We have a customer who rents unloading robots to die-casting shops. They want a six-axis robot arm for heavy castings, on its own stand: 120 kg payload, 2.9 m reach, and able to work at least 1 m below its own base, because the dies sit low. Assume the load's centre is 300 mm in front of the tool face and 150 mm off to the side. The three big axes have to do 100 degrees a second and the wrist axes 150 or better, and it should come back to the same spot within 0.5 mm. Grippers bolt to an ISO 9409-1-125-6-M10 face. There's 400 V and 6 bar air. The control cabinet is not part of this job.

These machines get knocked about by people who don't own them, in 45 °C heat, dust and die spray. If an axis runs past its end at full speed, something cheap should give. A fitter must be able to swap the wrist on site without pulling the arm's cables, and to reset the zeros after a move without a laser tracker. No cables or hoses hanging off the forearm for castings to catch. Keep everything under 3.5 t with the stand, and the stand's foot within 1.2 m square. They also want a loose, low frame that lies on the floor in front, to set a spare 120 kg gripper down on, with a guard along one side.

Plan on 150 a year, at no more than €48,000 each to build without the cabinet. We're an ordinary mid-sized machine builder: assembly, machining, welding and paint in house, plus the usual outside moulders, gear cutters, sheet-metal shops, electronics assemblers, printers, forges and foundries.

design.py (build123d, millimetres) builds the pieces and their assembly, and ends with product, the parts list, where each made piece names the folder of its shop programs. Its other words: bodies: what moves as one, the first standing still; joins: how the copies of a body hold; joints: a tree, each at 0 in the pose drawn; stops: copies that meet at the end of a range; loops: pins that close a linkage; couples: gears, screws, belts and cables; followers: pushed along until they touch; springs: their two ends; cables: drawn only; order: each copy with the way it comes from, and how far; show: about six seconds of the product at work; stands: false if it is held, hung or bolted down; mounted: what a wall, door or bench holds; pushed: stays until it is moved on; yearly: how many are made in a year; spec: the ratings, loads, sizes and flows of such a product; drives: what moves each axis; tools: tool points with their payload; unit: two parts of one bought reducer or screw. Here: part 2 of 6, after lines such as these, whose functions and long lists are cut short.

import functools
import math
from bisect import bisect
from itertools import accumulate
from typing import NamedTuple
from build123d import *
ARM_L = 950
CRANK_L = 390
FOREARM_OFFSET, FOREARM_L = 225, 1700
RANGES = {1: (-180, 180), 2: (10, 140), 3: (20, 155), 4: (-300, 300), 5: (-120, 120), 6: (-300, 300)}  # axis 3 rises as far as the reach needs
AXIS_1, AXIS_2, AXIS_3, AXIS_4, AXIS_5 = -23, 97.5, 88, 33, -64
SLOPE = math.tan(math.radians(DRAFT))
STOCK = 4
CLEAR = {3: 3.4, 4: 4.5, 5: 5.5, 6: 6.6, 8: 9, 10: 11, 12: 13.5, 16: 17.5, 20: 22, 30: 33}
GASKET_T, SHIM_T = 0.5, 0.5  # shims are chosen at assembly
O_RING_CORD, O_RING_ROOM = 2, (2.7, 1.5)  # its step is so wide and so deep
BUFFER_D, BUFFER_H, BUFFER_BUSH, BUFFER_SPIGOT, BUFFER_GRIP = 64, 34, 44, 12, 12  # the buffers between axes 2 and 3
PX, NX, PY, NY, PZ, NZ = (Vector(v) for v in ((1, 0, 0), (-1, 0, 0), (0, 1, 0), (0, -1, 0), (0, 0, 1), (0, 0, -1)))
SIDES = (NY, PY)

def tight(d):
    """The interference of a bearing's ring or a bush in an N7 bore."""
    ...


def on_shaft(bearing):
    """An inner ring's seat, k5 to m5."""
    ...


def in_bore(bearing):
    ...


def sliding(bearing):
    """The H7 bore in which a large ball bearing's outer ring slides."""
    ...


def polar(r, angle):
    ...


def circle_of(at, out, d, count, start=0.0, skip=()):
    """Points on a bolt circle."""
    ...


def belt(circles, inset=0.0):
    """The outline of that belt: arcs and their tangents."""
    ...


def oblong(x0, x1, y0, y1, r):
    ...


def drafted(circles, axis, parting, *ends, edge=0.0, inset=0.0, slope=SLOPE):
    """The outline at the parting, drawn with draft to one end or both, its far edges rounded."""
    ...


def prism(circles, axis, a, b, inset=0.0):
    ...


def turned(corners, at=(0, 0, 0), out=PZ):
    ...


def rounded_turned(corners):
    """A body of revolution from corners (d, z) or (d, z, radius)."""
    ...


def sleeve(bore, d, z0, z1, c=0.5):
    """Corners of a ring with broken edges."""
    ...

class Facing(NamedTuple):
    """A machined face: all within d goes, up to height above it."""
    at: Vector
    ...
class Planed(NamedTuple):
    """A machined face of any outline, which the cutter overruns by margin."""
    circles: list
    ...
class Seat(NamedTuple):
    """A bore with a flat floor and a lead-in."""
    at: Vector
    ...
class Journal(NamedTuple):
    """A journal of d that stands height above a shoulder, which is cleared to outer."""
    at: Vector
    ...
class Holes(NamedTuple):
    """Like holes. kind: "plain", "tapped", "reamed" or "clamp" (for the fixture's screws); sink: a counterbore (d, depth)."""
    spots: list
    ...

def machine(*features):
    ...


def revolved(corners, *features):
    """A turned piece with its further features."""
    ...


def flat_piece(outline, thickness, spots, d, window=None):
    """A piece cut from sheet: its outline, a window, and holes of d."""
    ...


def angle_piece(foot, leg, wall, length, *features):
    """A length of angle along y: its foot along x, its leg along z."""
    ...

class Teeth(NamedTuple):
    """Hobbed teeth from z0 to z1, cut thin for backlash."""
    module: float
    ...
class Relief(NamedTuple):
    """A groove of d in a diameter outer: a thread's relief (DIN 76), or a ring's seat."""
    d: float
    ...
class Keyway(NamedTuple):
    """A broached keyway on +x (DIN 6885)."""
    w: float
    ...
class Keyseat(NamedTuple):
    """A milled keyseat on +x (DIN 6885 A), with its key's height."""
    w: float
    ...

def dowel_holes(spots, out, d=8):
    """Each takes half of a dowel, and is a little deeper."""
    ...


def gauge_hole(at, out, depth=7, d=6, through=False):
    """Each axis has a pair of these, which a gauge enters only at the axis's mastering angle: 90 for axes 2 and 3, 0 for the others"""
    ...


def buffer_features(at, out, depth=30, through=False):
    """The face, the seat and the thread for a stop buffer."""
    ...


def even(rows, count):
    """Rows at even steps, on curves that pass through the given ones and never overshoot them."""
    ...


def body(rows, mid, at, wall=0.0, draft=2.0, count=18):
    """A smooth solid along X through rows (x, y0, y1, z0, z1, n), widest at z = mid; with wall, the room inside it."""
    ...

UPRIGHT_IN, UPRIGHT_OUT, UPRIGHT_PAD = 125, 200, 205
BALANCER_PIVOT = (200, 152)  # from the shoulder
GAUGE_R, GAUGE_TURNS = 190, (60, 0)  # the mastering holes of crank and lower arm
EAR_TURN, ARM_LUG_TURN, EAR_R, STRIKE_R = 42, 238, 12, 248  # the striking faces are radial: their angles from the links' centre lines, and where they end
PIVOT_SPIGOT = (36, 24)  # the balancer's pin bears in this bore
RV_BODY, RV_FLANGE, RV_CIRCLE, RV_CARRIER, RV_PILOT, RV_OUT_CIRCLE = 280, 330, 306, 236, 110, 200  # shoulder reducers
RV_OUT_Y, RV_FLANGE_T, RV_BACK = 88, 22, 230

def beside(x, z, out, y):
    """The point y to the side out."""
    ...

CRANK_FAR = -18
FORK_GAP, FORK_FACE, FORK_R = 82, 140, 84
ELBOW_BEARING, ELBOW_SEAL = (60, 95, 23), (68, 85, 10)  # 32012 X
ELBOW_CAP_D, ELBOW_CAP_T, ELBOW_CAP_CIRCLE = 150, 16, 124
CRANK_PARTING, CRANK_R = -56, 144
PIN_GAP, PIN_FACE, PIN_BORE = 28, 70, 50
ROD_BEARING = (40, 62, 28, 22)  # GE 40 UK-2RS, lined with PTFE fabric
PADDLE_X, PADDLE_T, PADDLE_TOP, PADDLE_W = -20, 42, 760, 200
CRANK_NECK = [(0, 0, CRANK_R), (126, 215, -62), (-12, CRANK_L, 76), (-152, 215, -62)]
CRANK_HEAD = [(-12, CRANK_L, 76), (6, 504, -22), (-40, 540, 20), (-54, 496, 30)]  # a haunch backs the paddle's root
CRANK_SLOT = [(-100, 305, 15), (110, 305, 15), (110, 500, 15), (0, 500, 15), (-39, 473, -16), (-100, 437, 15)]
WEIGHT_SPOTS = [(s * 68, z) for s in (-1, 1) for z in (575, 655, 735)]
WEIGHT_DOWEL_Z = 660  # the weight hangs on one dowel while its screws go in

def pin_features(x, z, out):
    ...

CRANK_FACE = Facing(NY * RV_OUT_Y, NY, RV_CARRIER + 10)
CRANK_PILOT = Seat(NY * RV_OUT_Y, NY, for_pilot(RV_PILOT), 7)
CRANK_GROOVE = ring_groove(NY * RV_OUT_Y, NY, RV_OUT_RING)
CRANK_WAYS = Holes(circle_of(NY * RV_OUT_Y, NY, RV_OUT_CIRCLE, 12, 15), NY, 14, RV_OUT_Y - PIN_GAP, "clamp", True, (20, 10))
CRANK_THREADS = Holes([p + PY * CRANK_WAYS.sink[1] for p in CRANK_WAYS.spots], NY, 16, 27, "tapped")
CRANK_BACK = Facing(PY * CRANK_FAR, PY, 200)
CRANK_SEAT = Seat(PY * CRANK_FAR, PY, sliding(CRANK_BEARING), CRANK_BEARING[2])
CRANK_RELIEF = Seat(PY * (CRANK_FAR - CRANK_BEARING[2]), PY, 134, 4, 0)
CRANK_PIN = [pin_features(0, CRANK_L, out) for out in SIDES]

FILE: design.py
PADDLE_FACE = Planed(oblong(-PADDLE_W / 2 - 30, PADDLE_W / 2 + 30, 500, PADDLE_TOP + 30, 25), "X", PADDLE_X, 12)
PADDLE_HOLES = Holes([Vector(PADDLE_X - PADDLE_T - 2, y, z) for y, z in WEIGHT_SPOTS], NX, CLEAR[16], PADDLE_T + 2, through=True, sink=(28, 6))
PADDLE_DOWELS = dowel_holes([Vector(PADDLE_X, 0, WEIGHT_DOWEL_Z)], PX, 20)
EAR_TIP = Vector(polar(STRIKE_R, 90 - EAR_TURN)) + Vector(polar(EAR_R, 180 - EAR_TURN))
CRANK_EARS = [(0, 100, 100 * math.sin(math.radians(EAR_TURN))), (EAR_TIP.X, EAR_TIP.Y, EAR_R), (0, 180, 50), (-EAR_TIP.X, EAR_TIP.Y, EAR_R)]
PADDLE_FOOT = Facing(Vector(PADDLE_X - PADDLE_T + 2, CRANK_PARTING, 614), NX, 32)  # where a cast-on foot is taken off
CRANK_GAUGE = gauge_hole(beside(*polar(GAUGE_R, GAUGE_TURNS[0]), NY, RV_OUT_Y - 6), NY, 16, 10)


@functools.cache
def crank_casting():
    with BuildPart() as outside:
        add(drafted(CRANK_NECK, "Y", CRANK_PARTING, -RV_OUT_Y + 4, -PIN_GAP, edge=6))
        add(drafted(CRANK_EARS, "Y", CRANK_PARTING, -RV_OUT_Y + 6, -PIN_GAP - 2))
        add(drafted(CRANK_HEAD, "Y", CRANK_PARTING, -RV_OUT_Y + 6, PIN_FACE + STOCK, edge=3, inset=1))
        add(drafted(oblong(PADDLE_X - PADDLE_T, PADDLE_X + 7, 455, PADDLE_TOP, 12), "Y", CRANK_PARTING, -PADDLE_W / 2, PADDLE_W / 2, edge=5))
        add(drafted([(0, 0, RV_CARRIER / 2 + 2)], "Y", -RV_OUT_Y + 8, -RV_OUT_Y - STOCK))
        add(drafted([(0, 0, 91)], "Y", -PIN_GAP - 4, CRANK_FAR + STOCK))
        add(drafted([(0, 0, 63)], "Y", CRANK_FAR + 10, CRANK_FAR - 26), mode=Mode.SUBTRACT)
    return outside.part, [drafted(CRANK_SLOT, "Y", -PIN_GAP + 1, PIN_GAP)]


def make_crank():
    outside, cores = crank_casting()
    with BuildPart() as crank:
        add(outside)
        add(cores, mode=Mode.SUBTRACT)
        machine(CRANK_FACE, CRANK_PILOT, CRANK_GROOVE, CRANK_THREADS, CRANK_WAYS, CRANK_BACK, CRANK_SEAT, CRANK_RELIEF, *CRANK_PIN[0], *CRANK_PIN[1])
        machine(PADDLE_FACE, PADDLE_HOLES, PADDLE_DOWELS, PADDLE_FOOT, CRANK_GAUGE)
    return crank.part


WEIGHT_PARTING, WEIGHT_PRINT, WEIGHT_HALF, WEIGHT_FOOT, WEIGHT_CORNER, WEIGHT_EDGE = -60, 40, 385, 452, 70, 8
FIN_TIP, FIN_ROOT, FIN_PITCH, FIN_Z = 456, 265, 133, 842
# The body is a shield that sweeps back toward its foot, where the lower arm and the balancer pass.
# z; x of the back and of the front in the middle; the same at the fins' tips; the powers of y with which they bow
WEIGHT_ROWS = [(425, -52, -32, 330, 425, 5, 5.6), (500, -44, 2, 205, 375, 4.4, 5.6), (580, -46, 58, 100, 310, 3.6, 5.4), (650, -46, 110, 56, 245, 3, 5), (740, -44, 162, 100, 190, 2.3, 4.5),
               (850, -38, 192, 84, 135, 1.9, 3.6), (1000, -30, 192, 78, 128, 1.9, 3.2), (1140, -8, 176, 78, 126, 2, 3), (1275, 66, 140, 84, 118, 2.4, 3)]
GROOVE_W = 72  # the rod swings into it
WEIGHT_GROOVE = [(-70, 410, 10), (250, 410, 10), (250, 1290, 10), (126, 1290, 10), (88, 1000, -70), (76, 862, -70), (30, 600, 10), (-17, 530, -6), (-70, 511, 10)]
WEIGHT_PAD = oblong(-PADDLE_W / 2 + 8, PADDLE_W / 2 - 8, 536, PADDLE_TOP, 20)
WEIGHT_BAY = oblong(-PADDLE_W / 2 - 32, PADDLE_W / 2 + 32, 400, PADDLE_TOP + 36, 36)  # the crank's paddle lies in it
WEIGHT_SEAT = Planed(WEIGHT_PAD, "X", PADDLE_X, -STOCK - 1, 6)
WEIGHT_DOWEL_HOLES = dowel_holes(PADDLE_DOWELS.spots, NX, 20)
WEIGHT_THREADS = Holes([Vector(PADDLE_X, y, z) for y, z in WEIGHT_SPOTS], NX, 16, 35, "tapped")
WEIGHT_EYES = Holes([Vector(96, s * 140, 1239) for s in (-1, 1)], PZ, 16, 32, "tapped")  # for lifting eyes
# The fixture's screws pass from the seat into the groove, where plugs shut their holes
WEIGHT_PLUGS = [Vector(x, s * 13, z) for x, z in ((28, 610), (81, 710)) for s in (-1, 1)]
WEIGHT_CLAMPS = Holes([Vector(PADDLE_X - STOCK, p.Y, p.Z) for p in WEIGHT_PLUGS], NX, 8.5, 108, "clamp", True, (20, 14))
WEIGHT_PLUG_THREADS = Holes(WEIGHT_PLUGS, PX, 10, 18, "tapped")
# Slots from the back leave ribs and a face of even thickness, as the foundry pours no wall over 60: from and to in (y, z)
WEIGHT_WALL, WEIGHT_SLOT, GROOVE_WALL = 50, 18, 26
WEIGHT_SLOTS = [((35, 640), (35, 1186)), ((105, 570), (105, 1196)), ((175, 555), (175, 1196)), ((245, 555), (245, 870)), ((315, 560), (315, 866)), ((232, 870), (232, 1180)),
                *[((232, z), (350, z - 14)) for z in (FIN_Z + 36 + k * FIN_PITCH for k in range(3))]]


def weight_outline():
    """Seen from the front: a body with straight sides, three swept fins on each side, and a notch for the crank."""
    half = [(PADDLE_W / 2 - 14, 492, -22), (PADDLE_W / 2 + 34, 508, 24), (WEIGHT_HALF - WEIGHT_CORNER, WEIGHT_FOOT + WEIGHT_CORNER, WEIGHT_CORNER), (WEIGHT_HALF + 6, FIN_Z - 20, -16)]
    for k in range(3):
        z = FIN_Z + k * FIN_PITCH
        half += [(FIN_TIP - 13, z + 14, 13), (FIN_ROOT + 14, z + FIN_PITCH - 30, -16)][:2 if k < 2 else 1]
    half += [(175, 960, 278)]
    return [*half, (0, 1524, -300), *[(-y, z, r) for y, z, r in half[::-1]]]


def behind_weight(face, less=0):
    """All that lies behind the weight's back or front."""
    sections, spans, end = [], [1.06 * (k / 8 - 1) for k in range(17)], WEIGHT_PARTING - 2 * WEIGHT_PRINT
    for z, *sizes in even(WEIGHT_ROWS, 14):
        middle, tip, bow = sizes[("back", "front").index(face)::2]
        points = [Vector(middle + (tip - middle) * abs(t) ** bow - less, t * FIN_TIP, z) for t in spans]
        sides = Wire.make_polygon([points[-1], (end, points[-1].Y, z), (end, points[0].Y, z), points[0]], close=False)
        sections.append(Wire([Edge.make_spline(points, parameters=spans), *sides.edges()]))
    return Solid.make_loft(sections)


@functools.cache
def weight_casting():
    """The outside, and the core that forms its back."""
    with BuildPart() as weight:
        add(drafted(weight_outline(), "X", WEIGHT_PARTING, 260, inset=-4, slope=0.02))
        add(behind_weight("front"), mode=Mode.INTERSECT)
        fillet(weight.faces().sort_by(SortBy.AREA)[-1].edges(), WEIGHT_EDGE)
        with BuildPart(mode=Mode.SUBTRACT):
            add(prism(WEIGHT_GROOVE, "Y", -GROOVE_W, GROOVE_W))
            add(drafted(oblong(-GROOVE_W / 2, GROOVE_W / 2, 380, 1320, 10), "X", -90, 270, slope=-0.02), mode=Mode.INTERSECT)
    with BuildPart() as core:
        add([prism([(s * y, z, WEIGHT_SLOT / 2) for y, z in ends], "X", WEIGHT_PARTING - 10, 260) for ends in WEIGHT_SLOTS for s in (-1, 1)])
        add(prism(WEIGHT_GROOVE, "Y", -GROOVE_W, GROOVE_W).moved(Pos(NX * GROOVE_WALL)), mode=Mode.SUBTRACT)
        add(behind_weight("front", WEIGHT_WALL), mode=Mode.INTERSECT)
        with BuildPart():
            add([behind_weight("back"), drafted(WEIGHT_BAY, "X", PADDLE_X + 3, WEIGHT_PARTING - 5, slope=-0.2)])
            add(drafted(WEIGHT_PAD, "X", PADDLE_X + 4, PADDLE_X - STOCK), mode=Mode.SUBTRACT)
        add(drafted(weight_outline(), "X", WEIGHT_PARTING, WEIGHT_PARTING - WEIGHT_PRINT, 260, inset=-13, slope=0.02), mode=Mode.INTERSECT)
    return weight.part, [core.part]


def make_counterweight():
    outside, cores = weight_casting()
    with BuildPart() as weight:
        add(outside)
        add(cores, mode=Mode.SUBTRACT)
        machine(WEIGHT_SEAT, WEIGHT_THREADS, WEIGHT_DOWEL_HOLES, WEIGHT_EYES, WEIGHT_CLAMPS, WEIGHT_PLUG_THREADS)
    return weight.part


ROD_EYE, ROD_H, ROD_W = 52, 64, 44
ROD_NECK = 400
ROD_SIDE = [(0, 0, ROD_EYE), (ARM_L - 200, -ROD_H / 2 - ROD_NECK, -ROD_NECK), (ARM_L, 0, ROD_EYE), (ARM_L - 200, ROD_H / 2 + ROD_NECK, -ROD_NECK)]
ROD_WEB = 6  # cast across each eye for the fixture's screws, and cut out last
ROD_SEATS = [Seat(Vector(x, -ROD_W / 2, 0), NY, in_bore(ROD_BEARING), ROD_W / 2 + ROD_BEARING[3] / 2) for x in (0, ARM_L)]
ROD_BORES = [Seat(Vector(x, ROD_BEARING[3] / 2, 0), NY, 56, ROD_W / 2 - ROD_BEARING[3] / 2 + 0.5, 0) for x in (0, ARM_L)]


@functools.cache
def rod_casting():
    with BuildPart() as rod:
        add(drafted(ROD_SIDE, "Y", 0, -ROD_W / 2, ROD_W / 2, edge=6))
        for s in (-1, 1):
            add(drafted([(110, 0, 33), (ARM_L - 130, 0, 18)], "Y", s * (ROD_W / 2 + 1), s * (ROD_W / 2 - 8), edge=4, slope=0.4), mode=Mode.SUBTRACT)
    return rod.part, [drafted([(x, 0, 25)], "Y", 0, -ROD_W / 2 - 40, ROD_W / 2 - ROD_WEB) for x in (0, ARM_L)]


def make_parallel_rod():
    with BuildPart() as rod:
        add(rod_casting()[0])
        machine(*ROD_SEATS, *ROD_BORES)
    return rod.part


# The pin's shoulder and its cap clamp the bearing's inner ring; z runs from the middle of the fork
PIN_HEAD_D, PIN_HEAD_T, PIN_END, PIN_FIT = 66, 8, 52, 0.02
PIN_FLOAT = 0.3  # the cap's rim stands clear of the fork, so that the screw squeezes the ring and not the cheeks
# The rod's force reverses, so pin and cap are pressed into the fork (H7/p6), where the cap closes on the pin; the ring's seat is k6
PIN_SHANK, PIN_SEAT, PIN_CAP_BORE = PIN_BORE + 0.03, ROD_BEARING[0] + 0.01, ROD_BEARING[0] + 0.03
ROD_PIN = [(0, -PIN_FACE - PIN_HEAD_T), (PIN_HEAD_D, -PIN_FACE - PIN_HEAD_T, 1.5), (PIN_HEAD_D, -PIN_FACE), (PIN_SHANK, -PIN_FACE),
           (PIN_SHANK, -ROD_BEARING[2] / 2, 2), (PIN_SEAT, -ROD_BEARING[2] / 2), (PIN_SEAT, PIN_END, 1), (0, PIN_END)]
ROD_PIN_THREAD = Holes([PZ * PIN_END], PZ, 12, 24, "tapped")
PIN_CAP = [(PIN_CAP_BORE, ROD_BEARING[2] / 2, 0.5), (PIN_SHANK, ROD_BEARING[2] / 2, 1.5), (PIN_SHANK, PIN_FACE + PIN_FLOAT), (PIN_HEAD_D, PIN_FACE + PIN_FLOAT),
           (PIN_HEAD_D, PIN_FACE + PIN_HEAD_T, 1.5), (CLEAR[12], PIN_FACE + PIN_HEAD_T), (CLEAR[12], PIN_END + 2), (PIN_CAP_BORE, PIN_END + 2)]


def make_rod_pin():
    return revolved(ROD_PIN, ROD_PIN_THREAD)


def make_pin_cap():
    return revolved(PIN_CAP)


# ---------------------------------------------------------------- Elbow shafts and spring balancer
LUG_FACE = 76
BALANCER_Y, EYE = 230, (30, 73, 22, 19)  # rod end SA 30 C: bore, eye, ball width, eye width
EYE_OUTS = [BALANCER_Y + bearing[2] / 2 for bearing in (ROD_BEARING, EYE)]  # where the balls end, at the elbow and on the frame
LOCK_NUTS = {60: (80, 11), 105: (140, 18)}  # KM 12 and KM 21
TAB_WASHERS = {60: (86, 1.5, 8, 27.5), 105: (145, 1.75, 14, 48)}  # MB 12 and MB 21: outside, thickness, the inner tab's width and its distance from the axis
SHAFT_END, CAP_SEAL = 142, (50, 65, 8)
SHAFT_STUB = [(0, 26), (36, 26, 2), (36, 56), (PIN_BORE - PIN_FIT, 56, 1), (PIN_BORE - PIN_FIT, LUG_FACE), (ELBOW_SEAL[0], LUG_FACE, 1), (ELBOW_SEAL[0], 101, 1),
              (on_shaft(ELBOW_BEARING), 101), (on_shaft(ELBOW_BEARING), 123), (ELBOW_BEARING[0], 125), (ELBOW_BEARING[0], SHAFT_END, 1.5)]
ELBOW_SHAFT = [*SHAFT_STUB, (0, SHAFT_END)]
ELBOW_SHAFT_THREADS = [(36, 2, 26, 53), (60, 2, SHAFT_END, 124)]
ELBOW_SHAFT_GROOVES = [Relief(33, 36, 50, 56), Relief(57, 60, 121, 126)]
ELBOW_SHAFT_SLOT = Keyseat(10, TAB_WASHERS[60][3] - 1, 122, SHAFT_END + 6, 5)
ELBOW_SHAFT_SPANNER = Holes(circle_of(PZ * SHAFT_END, PZ, 40, 2, 90), PZ, 10, 12)
COLLAR_D, STUD_L, STUD_ROOT = 50, 34, UPRIGHT_PAD - PIVOT_SPIGOT[1] + 1


def make_elbow_shaft():
    return revolved(ELBOW_SHAFT, *ELBOW_SHAFT_GROOVES, ELBOW_SHAFT_SLOT, ELBOW_SHAFT_SPANNER)


def eye_journal(d, bearing, shoulder):
    """The end of a shaft of d that carries one of the balancer's eyes; its shoulder touches only the ball."""
    seat, near, far = bearing[0] - PIN_FIT, BALANCER_Y - bearing[2] / 2, BALANCER_Y + bearing[2] / 2 - 0.5
    return [(d, near, (d - shoulder) / 2), (seat, near), (seat, far, 1), (0, far)]


BALANCER_SHAFT = [*SHAFT_STUB, (CAP_SEAL[0], SHAFT_END), *eye_journal(CAP_SEAL[0], ROD_BEARING, 46)]
FLATS_Z = (180, 204)
BALANCER_SHAFT_FLATS = [Planed(oblong(-30, 30, *FLATS_Z, 1), "X", s * 23, s * 3) for s in (1, -1)]  # for a 46 spanner
# The ground spigot takes the springs' bending, 43 MPa at most; the thread only holds the pin in
FRAME_EYE_PIN = [(0, STUD_ROOT - STUD_L), (24, STUD_ROOT - STUD_L, 2), (24, STUD_ROOT), (PIVOT_SPIGOT[0] - PIN_FIT, STUD_ROOT, 1), (PIVOT_SPIGOT[0] - PIN_FIT, UPRIGHT_PAD),
                 (COLLAR_D, UPRIGHT_PAD, 0.5), *eye_journal(COLLAR_D, EYE, 35)]
STUD_RELIEF = Relief(19.5, 24, STUD_ROOT - 6, STUD_ROOT)
BALANCER_SHAFT_TAP, EYE_PIN_TAP = (Holes([PZ * (end - 0.5)], PZ, 12, 22, "tapped") for end in EYE_OUTS)
EYE_PIN_FLATS = [Facing(out * 20.5 + PZ * UPRIGHT_PAD, out, 50) for out in (PX, NX)]  # for a 41 spanner
EYE_WASHER = [(CLEAR[12], 0), (48, 0, 1), (48, 6, 1), (CLEAR[12], 6)]
CAP_RIM, CAP_ROOM = [(88, 0, 0.5), (ELBOW_CAP_D, 0), (ELBOW_CAP_D, ELBOW_CAP_T, 4)], 5
CAP_SEAL_Z = ELBOW_CAP_T - CAP_SEAL[2]
ELBOW_CAP = [*CAP_RIM, (0, ELBOW_CAP_T), (0, CAP_ROOM), (88, CAP_ROOM)]
SEAL_CAP = [*CAP_RIM, (CAP_SEAL[1], ELBOW_CAP_T, 1), (CAP_SEAL[1], CAP_SEAL_Z), (CAP_SEAL[0] + 4, CAP_SEAL_Z), (CAP_SEAL[0] + 4, CAP_ROOM), (88, CAP_ROOM)]
NIPPLE_THREAD = Holes([Vector(39, 0, ELBOW_CAP_T)], PZ, 6, ELBOW_CAP_T - CAP_ROOM, "tapped", True)
ELBOW_CAP_HOLES = Holes(circle_of(PZ * ELBOW_CAP_T, PZ, ELBOW_CAP_CIRCLE, 4, 45), PZ, CLEAR[6], ELBOW_CAP_T, through=True)


def make_balancer_shaft():
    """The near elbow shaft, which goes on through its cap to carry the balancer."""
    return revolved(BALANCER_SHAFT, *ELBOW_SHAFT_GROOVES, ELBOW_SHAFT_SLOT, *BALANCER_SHAFT_FLATS, BALANCER_SHAFT_TAP)


def make_frame_eye_pin():
    return revolved(FRAME_EYE_PIN, STUD_RELIEF, EYE_PIN_TAP, *EYE_PIN_FLATS)


def make_eye_washer():
    return revolved(EYE_WASHER)


def make_elbow_cap():
    return revolved(ELBOW_CAP, ELBOW_CAP_HOLES, NIPPLE_THREAD)


def make_seal_cap():
    return revolved(SEAL_CAP, ELBOW_CAP_HOLES, NIPPLE_THREAD)


# z runs from the elbow's eye toward the frame
CAN_D, CAN_BORE, CAN_Z, CAN_THREAD = 160, 150, (100, 600), 152
EYE_THREAD, JAM_NUT = (45, 110), (46, 15)  # the rod end's M30x2, and its nut
NUT_FACE, PISTON_HOME = EYE_THREAD[0] + JAM_NUT[1], 124
SPIGOT_D, SPIGOT_H = 98, 5  # a step on piston and cap centres the inner spring, and the core spring stands on it
MANDREL_D, MANDREL_Z, CAP_HUB = 78, (30, 150), 14  # the piston's hub and the guide on it keep the core spring straight
PISTON_BACK, ROD_SEAT, HEAD_SEAT = -18, 26, 10  # where the piston's rod and screw bear
# The can's nose runs on into its eye, whose hub shrouds the elbow shaft up to the cap
CAN_EYE_R, CAN_EYE_Y, CAN_COLLAR, CAN_SPIGOT = 52, (-36, 58), 90, 4
ALONG_Z = Plane(origin=(0, 0, 0), x_dir=PZ, z_dir=PY)
# z, from and to in x, from and to in y, fullness
CAN_NOSE_ROWS = [(0, -49, 49, -25, 50, 3), (34, -64, 64, -35, 55, 2.6), (66, -75, 75, -65, 63, 2.15), (CAN_COLLAR + 3, -78.5, 78.5, -78.5, 78.5, 2)]
CAN_END_FACE = Facing(PZ * (CAN_Z[0] + CAN_SPIGOT), PZ, CAN_D + 2, 12)
CAN_END_SPIGOT = Journal(PZ * CAN_Z[0], PZ, CAN_BORE - 0.2, CAN_D + 2, CAN_SPIGOT)
CAN_EYE_FACE = Facing(PY * CAN_EYE_Y[0], NY, 2 * CAN_EYE_R, 40)
CAN_EYE_SEAT = Seat(CAN_EYE_FACE.at, NY, in_bore(ROD_BEARING), ROD_BEARING[3] / 2 - CAN_EYE_Y[0])
CAN_EYE_BORE = Seat(PY * (ROD_BEARING[3] / 2), NY, 56, CAN_EYE_Y[1] - ROD_BEARING[3] / 2 + 0.5, 0)
CAN_SEAT = CAN_Z[1] - 14
CAN_TUBE = [(CAN_BORE, CAN_Z[0]), (CAN_D, CAN_Z[0], 3), (CAN_D, CAN_Z[1], 1), (CAN_THREAD, CAN_Z[1]), (CAN_THREAD, CAN_SEAT - 3), (CAN_BORE, CAN_SEAT - 3)]
PISTON_ROD_D, BUSH_D = 45, 50
ROD_WIPER = (45, 55, 7, 3)  # bore, outside, depth, and how far its lip stands out of the cap
WIPER_Z = CAN_Z[1] + 9 - ROD_WIPER[2]
CAN_CAP = [(BUSH_D - tight(BUSH_D), CAN_SEAT - CAP_HUB, 0.5), (MANDREL_D, CAN_SEAT - CAP_HUB, 2), (MANDREL_D, CAN_SEAT - SPIGOT_H), (SPIGOT_D, CAN_SEAT - SPIGOT_H, 0.5), (SPIGOT_D, CAN_SEAT),
           (CAN_THREAD, CAN_SEAT, 1.5), (CAN_THREAD, CAN_Z[1]), (CAN_D, CAN_Z[1]), (CAN_D, CAN_Z[1] + 9, 6), (ROD_WIPER[1], CAN_Z[1] + 9, 0.5),
           (ROD_WIPER[1], WIPER_Z), (BUSH_D - tight(BUSH_D), WIPER_Z)]
CAN_CAP_RELIEF = Relief(CAN_THREAD - 3, CAN_THREAD, CAN_Z[1] - 4, CAN_Z[1])
CAN_CAP_SPANNER = Holes(circle_of(PZ * (CAN_Z[1] + 9), PZ, 90, 2), PZ, 8, 8)
ELBOW_AT = (ARM_L * math.sin(math.radians(AXIS_2)), ARM_L * math.cos(math.radians(AXIS_2)))

BALANCER_L = math.dist(ELBOW_AT, BALANCER_PIVOT)
BALANCER_SHORTEST = ARM_L - math.hypot(*BALANCER_PIVOT)
BALANCER_LONGEST = math.dist(polar(ARM_L, 90 - RANGES[2][1]), BALANCER_PIVOT)
PISTON_Z = PISTON_HOME + BALANCER_L - BALANCER_SHORTEST  # its spring face
PISTON_ROD_L = round(BALANCER_SHORTEST - PISTON_HOME - NUT_FACE - ROD_SEAT, 2)
RING_SEAT = Relief(CAN_BORE - 9, CAN_BORE - 8, PISTON_BACK + 4, -4)  # the guide ring snaps over the lip behind it
PISTON_VENTS = Holes(circle_of(PZ * 0, PZ, 120, 4, 45), PZ, 8, -PISTON_BACK, through=True)
PISTON = [(32, PISTON_BACK), (RING_SEAT.outer, PISTON_BACK, 2), (RING_SEAT.outer, RING_SEAT.z1), (CAN_BORE - 2, RING_SEAT.z1), (CAN_BORE - 2, 0, 1), (SPIGOT_D, 0), (SPIGOT_D, SPIGOT_H, 0.5),
          (MANDREL_D, SPIGOT_H), (MANDREL_D, MANDREL_Z[0], 1), (PISTON_ROD_D + 0.1, MANDREL_Z[0], 0.5), (PISTON_ROD_D + 0.1, ROD_SEAT), (CLEAR[20], ROD_SEAT), (CLEAR[20], HEAD_SEAT), (32, HEAD_SEAT)]
SPRING_GUIDE = [(PISTON_ROD_D + 0.4, MANDREL_Z[0], 1), (MANDREL_D, MANDREL_Z[0], 1), (MANDREL_D, MANDREL_Z[1] - 16), (MANDREL_D - 12, MANDREL_Z[1]), (PISTON_ROD_D + 0.4, MANDREL_Z[1])]
SPRING_GUIDE_THREADS = Holes(circle_of(PZ * MANDREL_Z[0], NZ, 61, 2), NZ, 6, 18, "tapped")
PISTON_HOLES = Holes([Vector(p.X, p.Y, PISTON_BACK) for p in SPRING_GUIDE_THREADS.spots], NZ, CLEAR[6], MANDREL_Z[0] - PISTON_BACK, through=True, sink=(11, MANDREL_Z[0] - PISTON_BACK - 10))
GUIDE_RING = sleeve(RING_SEAT.d, CAN_BORE - 0.5, RING_SEAT.z0 + 0.15, RING_SEAT.z1 - 0.15, 0.2)
PISTON_ROD = sleeve(0, PISTON_ROD_D, 0, PISTON_ROD_L, 1.5)
PISTON_ROD_TAPS = [Holes([Vector(0, 0, 0)], NZ, 20, 39, "tapped"), Holes([PZ * PISTON_ROD_L], PZ, 30, 54, "tapped")]
SPRING_ROOM = round(CAN_SEAT - PISTON_Z, 2)
# Wire, outside, active coils, free and fitted length. Oil-tempered SiCr wire, wound right, left and right, with ground ends, shot-peened and preset.
# Together 18 N/mm: 2.9 kN at the dead point, 4.1 kN with the arm level, 7.8 kN at the end of the range.
# With the curvature factor the stress reaches 810 MPa; it swings by 515 at most over the whole range, and by 350 in a reach from 53 to 120 degrees.
SPRINGS = {"outer": (12, 146, 10.5, 630, SPRING_ROOM), "inner": (10, 119, 13, 630, SPRING_ROOM), "core": (8, 96, 15.5, 590, SPRING_ROOM - 2 * SPIGOT_H)}


@functools.cache
def can_end_casting():
    mouth = CAN_END_FACE.at.Z + 3
    with BuildPart() as outside:
        add(body(CAN_NOSE_ROWS, 0, ALONG_Z, draft=0, count=8))
        add(drafted([(0, 0, CAN_EYE_R)], "Y", 0, CAN_EYE_Y[0] - 3, CAN_EYE_Y[1], edge=2))
        add(rounded_turned([(0, CAN_COLLAR), (CAN_D, CAN_COLLAR, 5), (CAN_D, mouth - 1), (CAN_D - 40, mouth), (0, mouth)]))
    room = rounded_turned([(0, 56), (66, 56, 14), (CAN_BORE - 20, CAN_COLLAR + 4, 10), (CAN_BORE - 20, mouth + 50), (0, mouth + 50)])
    return outside.part, [room, drafted([(0, 0, 25)], "Y", 0, CAN_EYE_Y[0] - 30, CAN_EYE_Y[1] + 30)]


def make_can_end():
    outside, cores = can_end_casting()
    with BuildPart() as end:
        add(outside)
        add(cores, mode=Mode.SUBTRACT)
        machine(CAN_END_FACE, CAN_END_SPIGOT, CAN_EYE_FACE, CAN_EYE_SEAT, CAN_EYE_BORE)
    return end.part


def make_can_tube():
    return revolved(CAN_TUBE)


def make_can_cap():
    return revolved(CAN_CAP, CAN_CAP_RELIEF, CAN_CAP_SPANNER)


def make_piston():
    return revolved(PISTON, RING_SEAT, PISTON_VENTS, PISTON_HOLES)


def make_spring_guide():
    return revolved(SPRING_GUIDE, SPRING_GUIDE_THREADS)


def make_guide_ring():
    return revolved(GUIDE_RING)


def make_piston_rod():
    return revolved(PISTON_ROD, *PISTON_ROD_TAPS)


def coil(name):
    wire, outer, _, _, fitted = SPRINGS[name]
    with BuildPart() as spring:
        with BuildSketch():
            Circle(outer / 2)
            Circle(outer / 2 - wire, mode=Mode.SUBTRACT)
        extrude(amount=fitted)
    return spring.part


def make_outer_spring():
    return coil("outer")


def make_inner_spring():
    return coil("inner")


def make_core_spring():
    return coil("core")


# ---------------------------------------------------------------- Elbow housing: origin on the elbow, the forearm points to -z
TUBE_AT = Vector(FOREARM_OFFSET, 0, 0)
CASE_UNDER, CASE_FLOOR, CASE_JOINT, CASE_TOP, CASE_WALL, CASE_EDGE = -48, -26, 41, 66, 17, 18
NOSE_Z = -458
FRONT_BEARING, REAR_BEARING, SMALL_BEARING = (130, 180, 24), (110, 150, 20), (20, 47, 14)  # 61926-2RS, 61922, NJ 204
FRONT_SEAL, FLOOR_SEAL, REAR_SEAL = (150, 190, 15), (120, 140, 13), (90, 110, 12)  # the last two keep the oil in the gear case
FRONT_Z, REAR_Z = -440, -48
# Axis 4: 134/17 x 128/17 = 59.35
# The intermediate shaft runs in two eccentric bushes, and the motor slides on its pad. At assembly each mesh is closed until it runs
# just free at its tightest place, which leaves under 2 minutes of play; the same takes up wear
TUBE_TEETH, SHAFT_TEETH = Teeth(2, 134, 2, 36, 0.16), Teeth(2, 17, 0, 38, 0.06)
WHEEL_TEETH, PINION_TEETH = Teeth(1.25, 128, -20, -2, 0.12), Teeth(1.25, 17, -24, 0, 0.05)
SHAFT_WAY, MOTOR_4_WAY, MOTOR_4_SLIDE = 102, 123, 0.5
SHAFT_AT = TUBE_AT + Vector(polar(TUBE_TEETH.pitch_r + SHAFT_TEETH.pitch_r, SHAFT_WAY))
MOTOR_4_AT = SHAFT_AT + Vector(polar(WHEEL_TEETH.pitch_r + PINION_TEETH.pitch_r, MOTOR_4_WAY)) + PZ * (CASE_UNDER - 4)
ECCENTRIC_D, ECCENTRIC_L, ECCENTRIC_FLANGE, ECCENTRIC_CIRCLE, ECCENTRICITY, ECCENTRIC_SWING = 58, 16, (82, 3), 69, 0.5, 40
ECCENTRIC_WAY = SHAFT_WAY + 90
ECCENTRIC_AT = SHAFT_AT - Vector(polar(ECCENTRICITY, ECCENTRIC_WAY))
CASE_ROUND, CASE_CORNER, CASE_LOBE = (FOREARM_OFFSET, 0, 158), (318, -88, 62), (150, 246, 60)
CASE_PLAN = [CASE_ROUND, CASE_CORNER, CASE_ROUND, (316, 186, 62), CASE_LOBE, (56, 88, -30)]
CASE_RIM = [(round(p.X), round(p.Y)) for p in belt(CASE_PLAN, CASE_WALL / 2).positions([0.1 + 0.0775 * k for k in range(12)])]  # none lies under the lever
CASE_DOWELS = CASE_RIM[2::6]
CASE_SCREWS = [p for p in CASE_RIM if p not in CASE_DOWELS]
BARREL = [(0, NOSE_Z - 12), (206, NOSE_Z - 12), (206, -365, 200), (254, -170, 300), (254, -70, 12), (284, -35), (0, -35)]
BARREL_ROOM = [(0, NOSE_Z - 70), (FRONT_BEARING[1] - 8, NOSE_Z - 70), (FRONT_BEARING[1] - 8, FRONT_Z + 18), (160, FRONT_Z + 24), (160, -395, 10), (178, -365, 20),
               (226, -165, 100), (226, -98, 16), (130, -70, 6), (130, 0), (0, 0)]
# The lever is a horn: it narrows above the elbow, swells forward, and curls back to the rod's pin
LEVER_SIDE = [(0, 0, 74), (15, -62, 52), (62, -165, -35), (150, -350, 22), (150, -30, 20), (94, 62, -36), (262, 140, -200), (-45, 300, 130), (-6, CRANK_L + 4, 66), (-228, 165, -200)]
LEVER_HALF = 60
LEVER_SLOT = [(-130, 205, 15), (28, 205, 15), (72, 330, -10), (110, 355, 15), (110, 480, 15), (-130, 480, 15)]
LEVER_ROOM = [(0, 0, 56), (15, -62, 34), (82, -102, 14), (82, -66, 14), (70, -32, -14), (24, 135, 16), (4, 135, 16)]
LEVER_PORT = (150, 46)  # height and diameter of the round port where the harness passes the lever


def at_z(p, z):
    return Vector(p.X, p.Y, z)


def eccentric_features(z, out, sunk=0):
    """The recess, the seat and the threads for an eccentric bush."""
    d, t = ECCENTRIC_FLANGE
    floor = at_z(ECCENTRIC_AT, z) - out * (t + sunk)
    return [Seat(at_z(ECCENTRIC_AT, z), out, d + 1, t + sunk, 0), Seat(floor, out, ECCENTRIC_D, ECCENTRIC_L - t + 0.5, 0.5),
            Holes([floor + Vector(polar(s * ECCENTRIC_CIRCLE / 2, ECCENTRIC_WAY)) for s in (-1, 1)], out, 5, 8, "tapped")]


CASE_FACE, MOTOR_4_PILOT, MOTOR_4_RING = CASE_JOINT - GASKET_T, 95, 97
ELBOW_JOINT = Planed(CASE_PLAN, "Z", CASE_FACE, 12, 3)
ELBOW_NOSE = Facing(at_z(TUBE_AT, NOSE_Z), NZ, 220, 14)
ELBOW_SEAL_SEAT = Seat(at_z(TUBE_AT, NOSE_Z), NZ, *FRONT_SEAL[1:])
ELBOW_FRONT_SEAT = Seat(at_z(TUBE_AT, NOSE_Z + FRONT_SEAL[2]), NZ, sliding(FRONT_BEARING), FRONT_Z + FRONT_BEARING[2] - NOSE_Z - FRONT_SEAL[2])
ELBOW_REAR_SEAT = Seat(at_z(TUBE_AT, CASE_FLOOR), PZ, sliding(REAR_BEARING), CASE_FLOOR - REAR_Z)
ELBOW_FLOOR_SEAT = Seat(at_z(TUBE_AT, REAR_Z), PZ, FLOOR_SEAL[1], FLOOR_SEAL[2] + 2)
ELBOW_ECCENTRIC = eccentric_features(CASE_FLOOR, PZ)
ELBOW_MOTOR_PAD = Facing(MOTOR_4_AT, NZ, 166, 11)
ELBOW_MOTOR_PILOT = Seat(MOTOR_4_AT, NZ, MOTOR_4_PILOT + 2 * MOTOR_4_SLIDE, 7, 0)
ELBOW_PINION_HOLE = Seat(MOTOR_4_AT + PZ * ELBOW_MOTOR_PILOT.depth, NZ, 32, CASE_FLOOR - MOTOR_4_AT.Z - ELBOW_MOTOR_PILOT.depth + 1, 0)
ELBOW_MOTOR_STEP = Seat(MOTOR_4_AT, NZ, MOTOR_4_RING + 2 * O_RING_CORD, O_RING_ROOM[1], 0)  # the O-ring lies against its wall, clear of the sliding pilot
ELBOW_MOTOR_THREADS = Holes(circle_of(MOTOR_4_AT, NZ, 115, 4, 45), NZ, 8, 15, "tapped")
ELBOW_COVER_THREADS = Holes([Vector(x, y, CASE_FACE) for x, y in CASE_SCREWS], PZ, 6, 15, "tapped")
ELBOW_DOWELS = Holes([Vector(x, y, CASE_FACE) for x, y in CASE_DOWELS], PZ, 8, 12, "reamed")
DRAIN_SPOTS = [(330, 185), (268, 222), (345, 110), (125, 115)]
ELBOW_DRAINS = Holes([Vector(x, y, CASE_FLOOR) for x, y in DRAIN_SPOTS], PZ, 10, CASE_FLOOR - MOTOR_4_AT.Z + 9, "tapped", True)
SUMP_FACE, DRAIN_RING = Facing(Vector(336, -104, CASE_UNDER + 4), NZ, 30), (18.2, 24, 1.5)  # a spot face and a copper ring under the drain plug
ELBOW_SUMP = Holes([SUMP_FACE.at], NZ, 18, CASE_FLOOR - SUMP_FACE.at.Z + 1, "tapped", True)
ELBOW_PIN = [pin_features(0, CRANK_L, out) for out in SIDES]
ELBOW_LUG = [[Facing(out * LUG_FACE, out, 110), Seat(out * LUG_FACE, out, PIN_BORE, 21), Holes([out * (LUG_FACE - 21)], out, 36, 32, "tapped")] for out in SIDES]
# These two meet the lower arm's far cheek where axes 2 and 3 are 65 apart
ELBOW_BUFFERS = [buffer_features(beside(16, 240, PY, FORK_GAP - 2), PY, 40, through=True), buffer_features(beside(97, -161, PY, FORK_GAP - 2), PY)]
NOSE_GAUGE = gauge_hole(at_z(TUBE_AT, NOSE_Z + 24) + PY * 103, PY)


@functools.cache
def elbow_casting():
    with BuildPart() as outside:
        add(rounded_turned(BARREL).moved(Pos(TUBE_AT)))
        with BuildPart() as case:
            add(drafted(oblong(0, 450, CASE_UNDER, CASE_JOINT + 10, 8), "Y", 0, -200, 330, slope=0.021))
            add(prism(CASE_PLAN, "Z", -70, 90), mode=Mode.INTERSECT)
            fillet([e for e in case.edges().filter_by_position(Axis.Z, CASE_UNDER - 1, CASE_UNDER + 8) if e.bounding_box().size.Y > 0.01], CASE_EDGE)
        with BuildPart():
            add(drafted(oblong(MOTOR_4_AT.X - 70, MOTOR_4_AT.X + 98, MOTOR_4_AT.Z - 9, -20, 8), "Y", 0, 330, slope=0.021))
            add(prism(CASE_PLAN, "Z", -70, 90, inset=2), mode=Mode.INTERSECT)
        for face, _, _ in ELBOW_BUFFERS:
            add(drafted([(face.at.X, face.at.Z, BUFFER_D / 2 + 1)], "Y", 0, face.at.Y + STOCK))
        add(drafted(LEVER_SIDE, "Y", 0, -LEVER_HALF, LEVER_HALF, edge=12))
        add(drafted([(0, 0, 52)], "Y", 0, -LUG_FACE - STOCK, LUG_FACE + STOCK))
        add(drafted([(0, CRANK_L, 41)], "Y", 0, -PIN_FACE - STOCK, PIN_FACE + STOCK))
        add(drafted(oblong(0, 450, NOSE_Z - 40, NOSE_Z - 5.5, 8), "Y", 0, -120, 120, slope=-SLOPE), mode=Mode.SUBTRACT)
    with BuildPart() as core:
        add(rounded_turned(BARREL_ROOM).moved(Pos(TUBE_AT)))
        add(drafted(CASE_PLAN, "Z", CASE_JOINT + 50, CASE_FLOOR, inset=CASE_WALL, edge=4, slope=0))
    with BuildPart() as lever:
        add(drafted(LEVER_ROOM, "Y", 0, -42, 42, edge=6))
        add(prism([(0, 0, 36)], "Y", -50, 50), mode=Mode.SUBTRACT)
        add(prism([(0, LEVER_PORT[0], LEVER_PORT[1] / 2)], "X", -130, 110))
    return outside.part, [core.part, lever.part, drafted(LEVER_SLOT, "Y", 0, -PIN_GAP, PIN_GAP), prism([(0, 0, 13)], "Y", -LUG_FACE - 20, LUG_FACE + 20)]


def make_elbow_housing():
    outside, cores = elbow_casting()
    with BuildPart() as housing:
        add(outside)
        add(cores, mode=Mode.SUBTRACT)
        machine(ELBOW_JOINT, ELBOW_NOSE, ELBOW_FRONT_SEAT, ELBOW_REAR_SEAT, *ELBOW_ECCENTRIC, ELBOW_MOTOR_PAD, ELBOW_MOTOR_PILOT, ELBOW_PINION_HOLE, ELBOW_MOTOR_THREADS,
                ELBOW_COVER_THREADS, ELBOW_DOWELS, ELBOW_DRAINS, *ELBOW_PIN[0], *ELBOW_PIN[1], *ELBOW_LUG[0], *ELBOW_LUG[1])
        machine(ELBOW_FLOOR_SEAT, ELBOW_MOTOR_STEP, ELBOW_SEAL_SEAT, SUMP_FACE, ELBOW_SUMP, *ELBOW_BUFFERS[0], *ELBOW_BUFFERS[1], NOSE_GAUGE)
    return housing.part


HOOD_R, HOOD_H, HOOD_WALL, HOOD_CIRCLE = 148, 266, 3.5, 262
HOLDER_D, HOLDER_PITCH, GUIDE_D, GUIDE_RIM, GUIDE_T = 142, 162, 92, 130, 14
COVER_NUT_ROOM = Seat(at_z(TUBE_AT, CASE_JOINT), NZ, 150, 9, 0)
END_FLOAT = 0.4  # of the intermediate shaft between its roller bearings: 0.2 to 0.45 with the gasket squeezed
COVER_EDGE = 10
COVER_ECCENTRIC = eccentric_features(CASE_JOINT, NZ, END_FLOAT)
# One dowel enters a reamed hole, the other a slot that points to it
COVER_DOWEL = Holes([at_z(ELBOW_DOWELS.spots[0], CASE_JOINT)], NZ, 8, 12, "reamed")
DOWEL_WAY = (ELBOW_DOWELS.spots[1] - ELBOW_DOWELS.spots[0]).normalized()
COVER_DOWEL_SLOT = Planed([(p.X, p.Y, COVER_DOWEL.d / 2) for p in (ELBOW_DOWELS.spots[1] + DOWEL_WAY * s for s in (-1, 1))], "Z", CASE_JOINT, COVER_DOWEL.depth)
COVER_SEAL_SEAT = Seat(at_z(TUBE_AT, CASE_TOP), PZ, REAR_SEAL[1], CASE_TOP - CASE_JOINT - COVER_NUT_ROOM.depth)
COVER_HOLES = Holes([at_z(p, CASE_TOP) for p in ELBOW_COVER_THREADS.spots], PZ, CLEAR[6], CASE_TOP - CASE_JOINT, through=True, sink=(11, 11))
COVER_HOLDER_THREADS = Holes(circle_of(at_z(TUBE_AT, CASE_TOP), PZ, HOLDER_PITCH, 2, 90), PZ, 5, 10, "tapped")
COVER_HOOD_THREADS = Holes(circle_of(Vector(FOREARM_OFFSET, 0, CASE_TOP), PZ, HOOD_CIRCLE, 4, 45), PZ, 6, 13, "tapped")
COVER_FILLER = Holes([Vector(*DRAIN_SPOTS[0], CASE_TOP)], PZ, 10, CASE_TOP - CASE_JOINT, "tapped", True)
CLIP_WAY = Vector(polar(1, 157))
COVER_CLIP = Holes([Vector(*CASE_LOBE[:2], (CASE_JOINT + CASE_TOP - COVER_EDGE) / 2) + CLIP_WAY * CASE_LOBE[2]], CLIP_WAY, 6, 13, "tapped")


def make_gear_case_cover():
    with BuildPart() as cover:
        add(prism(CASE_PLAN, "Z", CASE_JOINT, CASE_TOP))
        fillet(cover.edges().group_by(Axis.Z)[-1], COVER_EDGE)
        machine(COVER_NUT_ROOM, *COVER_ECCENTRIC, COVER_DOWEL, COVER_DOWEL_SLOT, COVER_SEAL_SEAT, COVER_HOLES, COVER_HOLDER_THREADS, COVER_HOOD_THREADS, COVER_FILLER, COVER_CLIP)
    return cover.part


def make_gear_case_gasket():
    return flat_piece(belt(CASE_PLAN), GASKET_T, CASE_RIM, CLEAR[8], belt(CASE_PLAN, CASE_WALL))


HOOD_SHOULDER, HOOD_BOW, HOOD_VISOR, HOOD_FOOT, HOOD_SKIRT, HOOD_BLEND = 160, 24, 78, 4, 98, 1.8
HOOD_SLOPE = math.tan(math.radians(3.5))  # the mould's halves shut on the skirt at the notch
LIMITER_D = 9  # steel sleeves that take the screws' preload
HOOD_HOLES = Holes(circle_of(PZ * HOOD_FOOT, PZ, HOOD_CIRCLE, 4, 45), PZ, LIMITER_D, HOOD_FOOT, through=True)


def hood_dome(wall):
    """The hood's outside, or the room inside it, with a flute for each screw."""
    r, h = HOOD_R - wall - HOOD_SLOPE * HOOD_SKIRT, HOOD_H - wall
    with BuildPart() as dome:
        with BuildSketch(Plane.XZ):
            with BuildLine():
                Polyline((0, h), (0, 0), (HOOD_R - wall, 0), (r, HOOD_SKIRT))
                EllipticalCenterArc((0, HOOD_SKIRT - 12), r / math.sqrt(1 - (12 / (h - HOOD_SKIRT + 12)) ** 2), h - HOOD_SKIRT + 12,
                                    start := math.degrees(math.asin(12 / (h - HOOD_SKIRT + 12))), arc_size=90 - start)
            make_face()
        revolve(axis=Axis.Z)
        floor = HOOD_FOOT - 1.4 * wall
        add([drafted([(p.X, p.Y, 7 + wall), (1.3 * p.X, 1.3 * p.Y, 12 + wall)], "Z", floor, HOOD_H, slope=-HOOD_SLOPE) for p in HOOD_HOLES.spots], mode=Mode.SUBTRACT)
        if wall:
            fillet(dome.edges(Select.NEW).filter_by(lambda edge: (edge @ 0.5).Z > HOOD_FOOT + 1), HOOD_BLEND)
    return dome.part


def hood_openings():
    """The windows on both sides of the bow, and the notch for the harness."""
    windows = [drafted(oblong(-HOOD_R - 40, HOOD_VISOR, *sorted((s * HOOD_BOW, s * (HOOD_R + 40))), 20), "Z", HOOD_SHOULDER, HOOD_H + 10, slope=-0.05, inset=5) for s in (-1, 1)]
    return windows, drafted(oblong(-HOOD_R - 40, -100, -50, 50, 24), "Z", -1, 130, edge=16, slope=0.05)


def make_cable_hood():
    """A cup over the cable loop, with a bow across its top."""
    windows, notch = hood_openings()
    with BuildPart() as hood:
        add(hood_dome(0))
        add([hood_dome(HOOD_WALL), *windows, notch], mode=Mode.SUBTRACT)
        machine(HOOD_HOLES)
    return hood.part


GUIDE_CIRCLE, GUIDE_HOLE, GUIDE_FLANGE = 50, 20, 4
GUIDE_AT = {(5, 0): 60, (5, 1): 120, (6, 0): 240, (6, 1): 300}
LEAD_D, HOSE_D = {1: (13, 6), 2: (13, 6), 3: (13, 6), 4: (9, 6), 5: (9, 6), 6: (7, 5)}, 10  # power with brake, resolver with thermistor
CABLE_SEAL_T, CABLE_SEAL_GAP, CABLE_SEAL_GRIP = 3, 2.4, 0.4  # as cut, as squeezed, and its holes' size under the leads'


def make_cable_seal():
    """A rubber diaphragm under the guide shuts the forearm's bore; the leads are drawn through it before their sockets go on."""
    with BuildPart() as seal:
        with BuildSketch():
            Circle(GUIDE_RIM / 2)
            Circle((HOSE_D - CABLE_SEAL_GRIP) / 2, mode=Mode.SUBTRACT)
            for (axis, k), turn in GUIDE_AT.items():
                with Locations(polar(GUIDE_CIRCLE / 2, turn)):
                    Circle((LEAD_D[axis][k] - CABLE_SEAL_GRIP) / 2, mode=Mode.SUBTRACT)
        extrude(amount=CABLE_SEAL_T)
    return seal.part


def make_cable_guide():
    """A disc that parts the wrist's cables: a middle hole for the air hose, and holes slotted to the rim."""
    with BuildPart() as guide:
        add(turned([(0, 0), (GUIDE_RIM, 0), (GUIDE_RIM, GUIDE_FLANGE), (GUIDE_D, GUIDE_FLANGE), (GUIDE_D, GUIDE_T, 1), (0, GUIDE_T)]))
        with BuildSketch():
            Circle(8)
            with PolarLocations(GUIDE_CIRCLE / 2, 6):
                Circle(GUIDE_HOLE / 2)
            with PolarLocations(GUIDE_RIM / 2, 6):
                Rectangle(GUIDE_RIM - GUIDE_CIRCLE, 11)
        extrude(amount=GUIDE_T, mode=Mode.SUBTRACT)
    return guide.part


def make_guide_holder():
    """A ring with two lugs; its tabs close the guide's slots."""
    step = CABLE_SEAL_GAP + GUIDE_FLANGE
    with BuildPart() as holder:
        add(turned(sleeve(0, HOLDER_D, 0, GUIDE_T, 1)))
        with BuildSketch():
            SlotCenterToCenter(HOLDER_PITCH, 22, rotation=90)
        extrude(amount=6)
        add(turned([(0, 0), (GUIDE_RIM + 0.6, 0), (GUIDE_RIM + 0.6, step), (GUIDE_D + 0.6, step), (GUIDE_D + 0.6, GUIDE_T), (0, GUIDE_T)]), mode=Mode.SUBTRACT)
        with BuildSketch(Plane.XY.offset(CABLE_SEAL_GAP)):
            with PolarLocations(GUIDE_RIM / 2 - 13, 6):
                Rectangle(30, 10.4)
        extrude(amount=GUIDE_T - CABLE_SEAL_GAP)
        machine(Holes(circle_of(PZ * 6, PZ, HOLDER_PITCH, 2, 90), PZ, CLEAR[5], 6, through=True))
    return holder.part


TUBE_GEAR_BORE = 108
TUBE_GEAR_SEAT = TUBE_GEAR_BORE + 0.08  # the gear is shrunk on, and holds some 3000 Nm by its fit; the key only clocks it
TUBE_KEY, SHAFT_KEY = Keyseat(16, TUBE_GEAR_BORE / 2 - 6, -24, 16, 10), Keyseat(8, 8.5, -23, -1, 7)
NUT_Z, NUT_RECESS = TUBE_TEETH.z1 - 8, 170
TUBE_GEAR = [(TUBE_GEAR_BORE, REAR_Z + REAR_BEARING[2], 1), (124, REAR_Z + REAR_BEARING[2]), (134, CASE_FLOOR + 4), (134, TUBE_TEETH.z0), (TUBE_TEETH.tip_d, TUBE_TEETH.z0),
             (TUBE_TEETH.tip_d, TUBE_TEETH.z1), (NUT_RECESS, TUBE_TEETH.z1, 1), (NUT_RECESS, NUT_Z), (TUBE_GEAR_BORE, NUT_Z, 1)]
TUBE_GEAR_KEYWAY = Keyway(16, TUBE_GEAR_BORE / 2 + 4.3, REAR_Z + REAR_BEARING[2], NUT_Z)
WHEEL_BORE, WHEEL_HUB = 25, CASE_FLOOR + 2
WHEEL = [(WHEEL_BORE, WHEEL_HUB, 0.5), (44, WHEEL_HUB, 1), (44, WHEEL_TEETH.z0), (WHEEL_TEETH.tip_d, WHEEL_TEETH.z0), (WHEEL_TEETH.tip_d, WHEEL_TEETH.z1), (44, WHEEL_TEETH.z1),
         (44, SHAFT_TEETH.z0, 1), (WHEEL_BORE, SHAFT_TEETH.z0, 1)]
WHEEL_KEYWAY = Keyway(8, WHEEL_BORE / 2 + 3.3, WHEEL_HUB, SHAFT_TEETH.z0)
WHEEL_HOLES = Holes(circle_of(PZ * WHEEL_TEETH.z1, PZ, ECCENTRIC_CIRCLE, 4, 45), PZ, 16, WHEEL_TEETH.z1 - WHEEL_TEETH.z0, through=True)  # a key reaches the bush's screws through them
GEAR_SHAFT = [(0, CASE_FLOOR - SMALL_BEARING[2]), (on_shaft(SMALL_BEARING), CASE_FLOOR - SMALL_BEARING[2], 1), (on_shaft(SMALL_BEARING), CASE_FLOOR), (WHEEL_BORE + 0.03, CASE_FLOOR, 0.5),
              (WHEEL_BORE + 0.03, SHAFT_TEETH.z0), (SHAFT_TEETH.tip_d, SHAFT_TEETH.z0), (SHAFT_TEETH.tip_d, SHAFT_TEETH.z1), (26, SHAFT_TEETH.z1), (26, CASE_JOINT),
              (on_shaft(SMALL_BEARING), CASE_JOINT), (on_shaft(SMALL_BEARING), CASE_JOINT + SMALL_BEARING[2], 1), (0, CASE_JOINT + SMALL_BEARING[2])]
PINION_SHANK, PINION_FIT = (14, 24), 0.03
PINION_PIN = Holes([Vector(PINION_SHANK[0] / 2, 0, PINION_TEETH.z0 - PINION_SHANK[1] / 2)], PX, 5, PINION_SHANK[0], "reamed", True)
MOTOR_PINION = [(0, PINION_TEETH.z0 - PINION_SHANK[1]), (PINION_SHANK[0] - PINION_FIT, PINION_TEETH.z0 - PINION_SHANK[1], 1), (PINION_SHANK[0] - PINION_FIT, PINION_TEETH.z0),
                (PINION_TEETH.tip_d, PINION_TEETH.z0), (PINION_TEETH.tip_d, PINION_TEETH.z1), (0, PINION_TEETH.z1)]


ECCENTRIC_BORE = Seat(PX * ECCENTRICITY, NZ, in_bore(SMALL_BEARING), SMALL_BEARING[2], 0.5)
ECCENTRIC = [(38, 0), (ECCENTRIC_FLANGE[0], 0, 0.5), (ECCENTRIC_FLANGE[0], ECCENTRIC_FLANGE[1]), (ECCENTRIC_D - 0.02, ECCENTRIC_FLANGE[1]), (ECCENTRIC_D - 0.02, ECCENTRIC_L, 1), (38, ECCENTRIC_L)]
ECCENTRIC_SLOT = 6


def make_eccentric_bush():
    with BuildPart() as bush:
        add(revolved(ECCENTRIC, ECCENTRIC_BORE))
        with BuildSketch():
            for turn in (0, 180):
                SlotArc(CenterArc((0, 0), ECCENTRIC_CIRCLE / 2, turn - ECCENTRIC_SWING, 2 * ECCENTRIC_SWING), ECCENTRIC_SLOT)
        extrude(amount=ECCENTRIC_FLANGE[1], mode=Mode.SUBTRACT)
    return bush.part


def make_tube_gear():
    return revolved(TUBE_GEAR, TUBE_TEETH, TUBE_GEAR_KEYWAY)


def make_intermediate_wheel():
    return revolved(WHEEL, WHEEL_TEETH, WHEEL_KEYWAY, WHEEL_HOLES)


def make_intermediate_shaft():
    return revolved(GEAR_SHAFT, SHAFT_TEETH, SHAFT_KEY)


def make_motor_pinion():
    return revolved(MOTOR_PINION, PINION_TEETH, PINION_PIN)


# ---------------------------------------------------------------- Forearm: z from the elbow's level
TUBE_END, TUBE_D, TUBE_BORE, TUBE_ROOM = -660, 186, 76, 150
TUBE_SHANK, TUBE_WAY = 122, 94
JOINT_D, JOINT_T, JOINT_CIRCLE, JOINT_PILOT = 222, 22, 204, 164
EXTENSION_END, EXTENSION_D, EXTENSION_STEP, EXTENSION_BORE = -1262, (176, 170), -1026, 154
BOWL_D, BOWL_CIRCLE, BOWL_PILOT = 260, 226, 190
THREAD_END = NUT_Z + 20
TUBE_SHOULDER = REAR_Z - SHIM_T  # the nut clamps gear, inner ring and shim against it; the shim sets the two bearings
TUBE_REAR = [(REAR_SEAL[0], CASE_TOP - 1, 1.5), (REAR_SEAL[0], THREAD_END), (105, THREAD_END, 1.5), (105, NUT_Z - 4), (TUBE_GEAR_SEAT, NUT_Z - 4, 1), (TUBE_GEAR_SEAT, REAR_Z + 17),
             (on_shaft(REAR_BEARING), REAR_Z + 15), (on_shaft(REAR_BEARING), TUBE_SHOULDER), (FLOOR_SEAL[0], TUBE_SHOULDER, 1), (FLOOR_SEAL[0], REAR_Z - 22), (TUBE_SHANK, REAR_Z - 26)]
TUBE_FRONT = [(TUBE_SHANK, -395), (on_shaft(FRONT_BEARING), -408, 1), (on_shaft(FRONT_BEARING), FRONT_Z), (142, FRONT_Z), (FRONT_SEAL[0], FRONT_Z - 7), (FRONT_SEAL[0], NOSE_Z - 4), (206, NOSE_Z - 4, 2), (206, NOSE_Z - 20, 2)]
TUBE_INSIDE = [(TUBE_ROOM, -520), (TUBE_WAY, -455), (TUBE_WAY, -100), (TUBE_BORE, -70)]
TUBE = [*TUBE_REAR, *TUBE_FRONT, (TUBE_D, NOSE_Z - 26), (TUBE_D, TUBE_END + JOINT_T + 6), (JOINT_D, TUBE_END + JOINT_T), (JOINT_D, TUBE_END, 1.5), (JOINT_PILOT, TUBE_END, 1),
        (JOINT_PILOT, TUBE_END + 6), (TUBE_ROOM, TUBE_END + 6), *TUBE_INSIDE, (TUBE_BORE, CASE_TOP - 1)]
TUBE_THREAD = (105, 2, THREAD_END, NUT_Z - 1)
TUBE_THREADS = Holes(circle_of(PZ * TUBE_END, NZ, JOINT_CIRCLE, 12, 15), NZ, 10, 16, "tapped")
TUBE_SLOT = Keyseat(16, TAB_WASHERS[105][3] - 1, NUT_Z - 7, THREAD_END + 9, 8)
TUBE_DOWEL = dowel_holes(circle_of(PZ * TUBE_END, NZ, JOINT_CIRCLE, 1), NZ)
TUBE_GAUGE = gauge_hole((0, 103, NOSE_Z - 12), PY)
HATCH_X, HATCH_Z, HATCH_SIZE, HATCH_T = -110, -565, (96, 140), 3
HATCH_UNION, HATCH_WINDOW = (0, -36), oblong(-30, 30, -52, 52, 14)
HATCH_SCREWS = [(y * (HATCH_SIZE[0] / 2 - 9), z * (HATCH_SIZE[1] / 2 - 9)) for y in (-1, 1) for z in (-1, 1)]
HATCH_THREADS = Holes([Vector(HATCH_X, y, HATCH_Z + z) for y, z in HATCH_SCREWS], NX, 6, 11, "tapped")


def hatch_boss(stock=0):
    return drafted(oblong(-HATCH_SIZE[0] / 2 - 2, HATCH_SIZE[0] / 2 + 2, HATCH_Z - HATCH_SIZE[1] / 2 - 2, HATCH_Z + HATCH_SIZE[1] / 2 + 2, 12), "X", -74, HATCH_X - stock)


def hatch_window():
    return drafted(HATCH_WINDOW, "X", -50, HATCH_X - 35).moved(Pos(0, 0, HATCH_Z))


def make_forearm_tube():
    with BuildPart() as tube:
        add(turned(TUBE))
        add(hatch_boss())
        add([hatch_window(), turned([(0, -640), (TUBE_ROOM, -640), *TUBE_INSIDE[:2], (0, TUBE_INSIDE[1][1])])], mode=Mode.SUBTRACT)
        machine(TUBE_THREADS, HATCH_THREADS, TUBE_KEY, TUBE_SLOT, TUBE_DOWEL, TUBE_GAUGE)
    return tube.part


# A shelf inside the hatch carries the sockets for the wrist's four leads, and takes the harness's twist
SHELF_SIZE, SHELF_T, SHELF_W, SHELF_BELOW, SHELF_HOLES = (30, 170), 6, 52, 3, (20, 15)
SHELF_THREADS = Holes([Vector(SHELF_HOLES[0], s * SHELF_HOLES[1], 0) for s in (-1, 1)], NZ, 6, SHELF_T, "tapped", True)


class Connector(NamedTuple):
    """A socket on the shelf and its plug. Power and signal differ in size and insert, and the two axes in their keys, so each plug enters one socket only."""
    name: str
    thread: int
    nut: float
    insert: str
    code: int  # the second key's angle from the first
    at: tuple  # from the forearm's axis

    @property
    def hole(self):
        return Holes([Vector(0, self.at[1], self.at[0] - HATCH_X + GASKET_T)], NX, self.thread + 0.5, SHELF_T, through=True)


POWER_INSERT, SIGNAL_INSERT = "5 poles and earth, 630 V 20 A", "8 poles, screened, 30 V 2 A"
CONNECTORS = {(5, 0): Connector("Wrist", 18, 24, POWER_INSERT, 80, (19, 11)), (5, 1): Connector("Wrist signal", 12, 15, SIGNAL_INSERT, 80, (-46, 15)),
              (6, 0): Connector("Flange", 18, 24, POWER_INSERT, 150, (-19, -11)), (6, 1): Connector("Flange signal", 12, 15, SIGNAL_INSERT, 150, (46, -15))}


def make_socket_shelf():
    return angle_piece(*SHELF_SIZE, SHELF_T, SHELF_W, SHELF_THREADS, *[c.hole for c in CONNECTORS.values()])
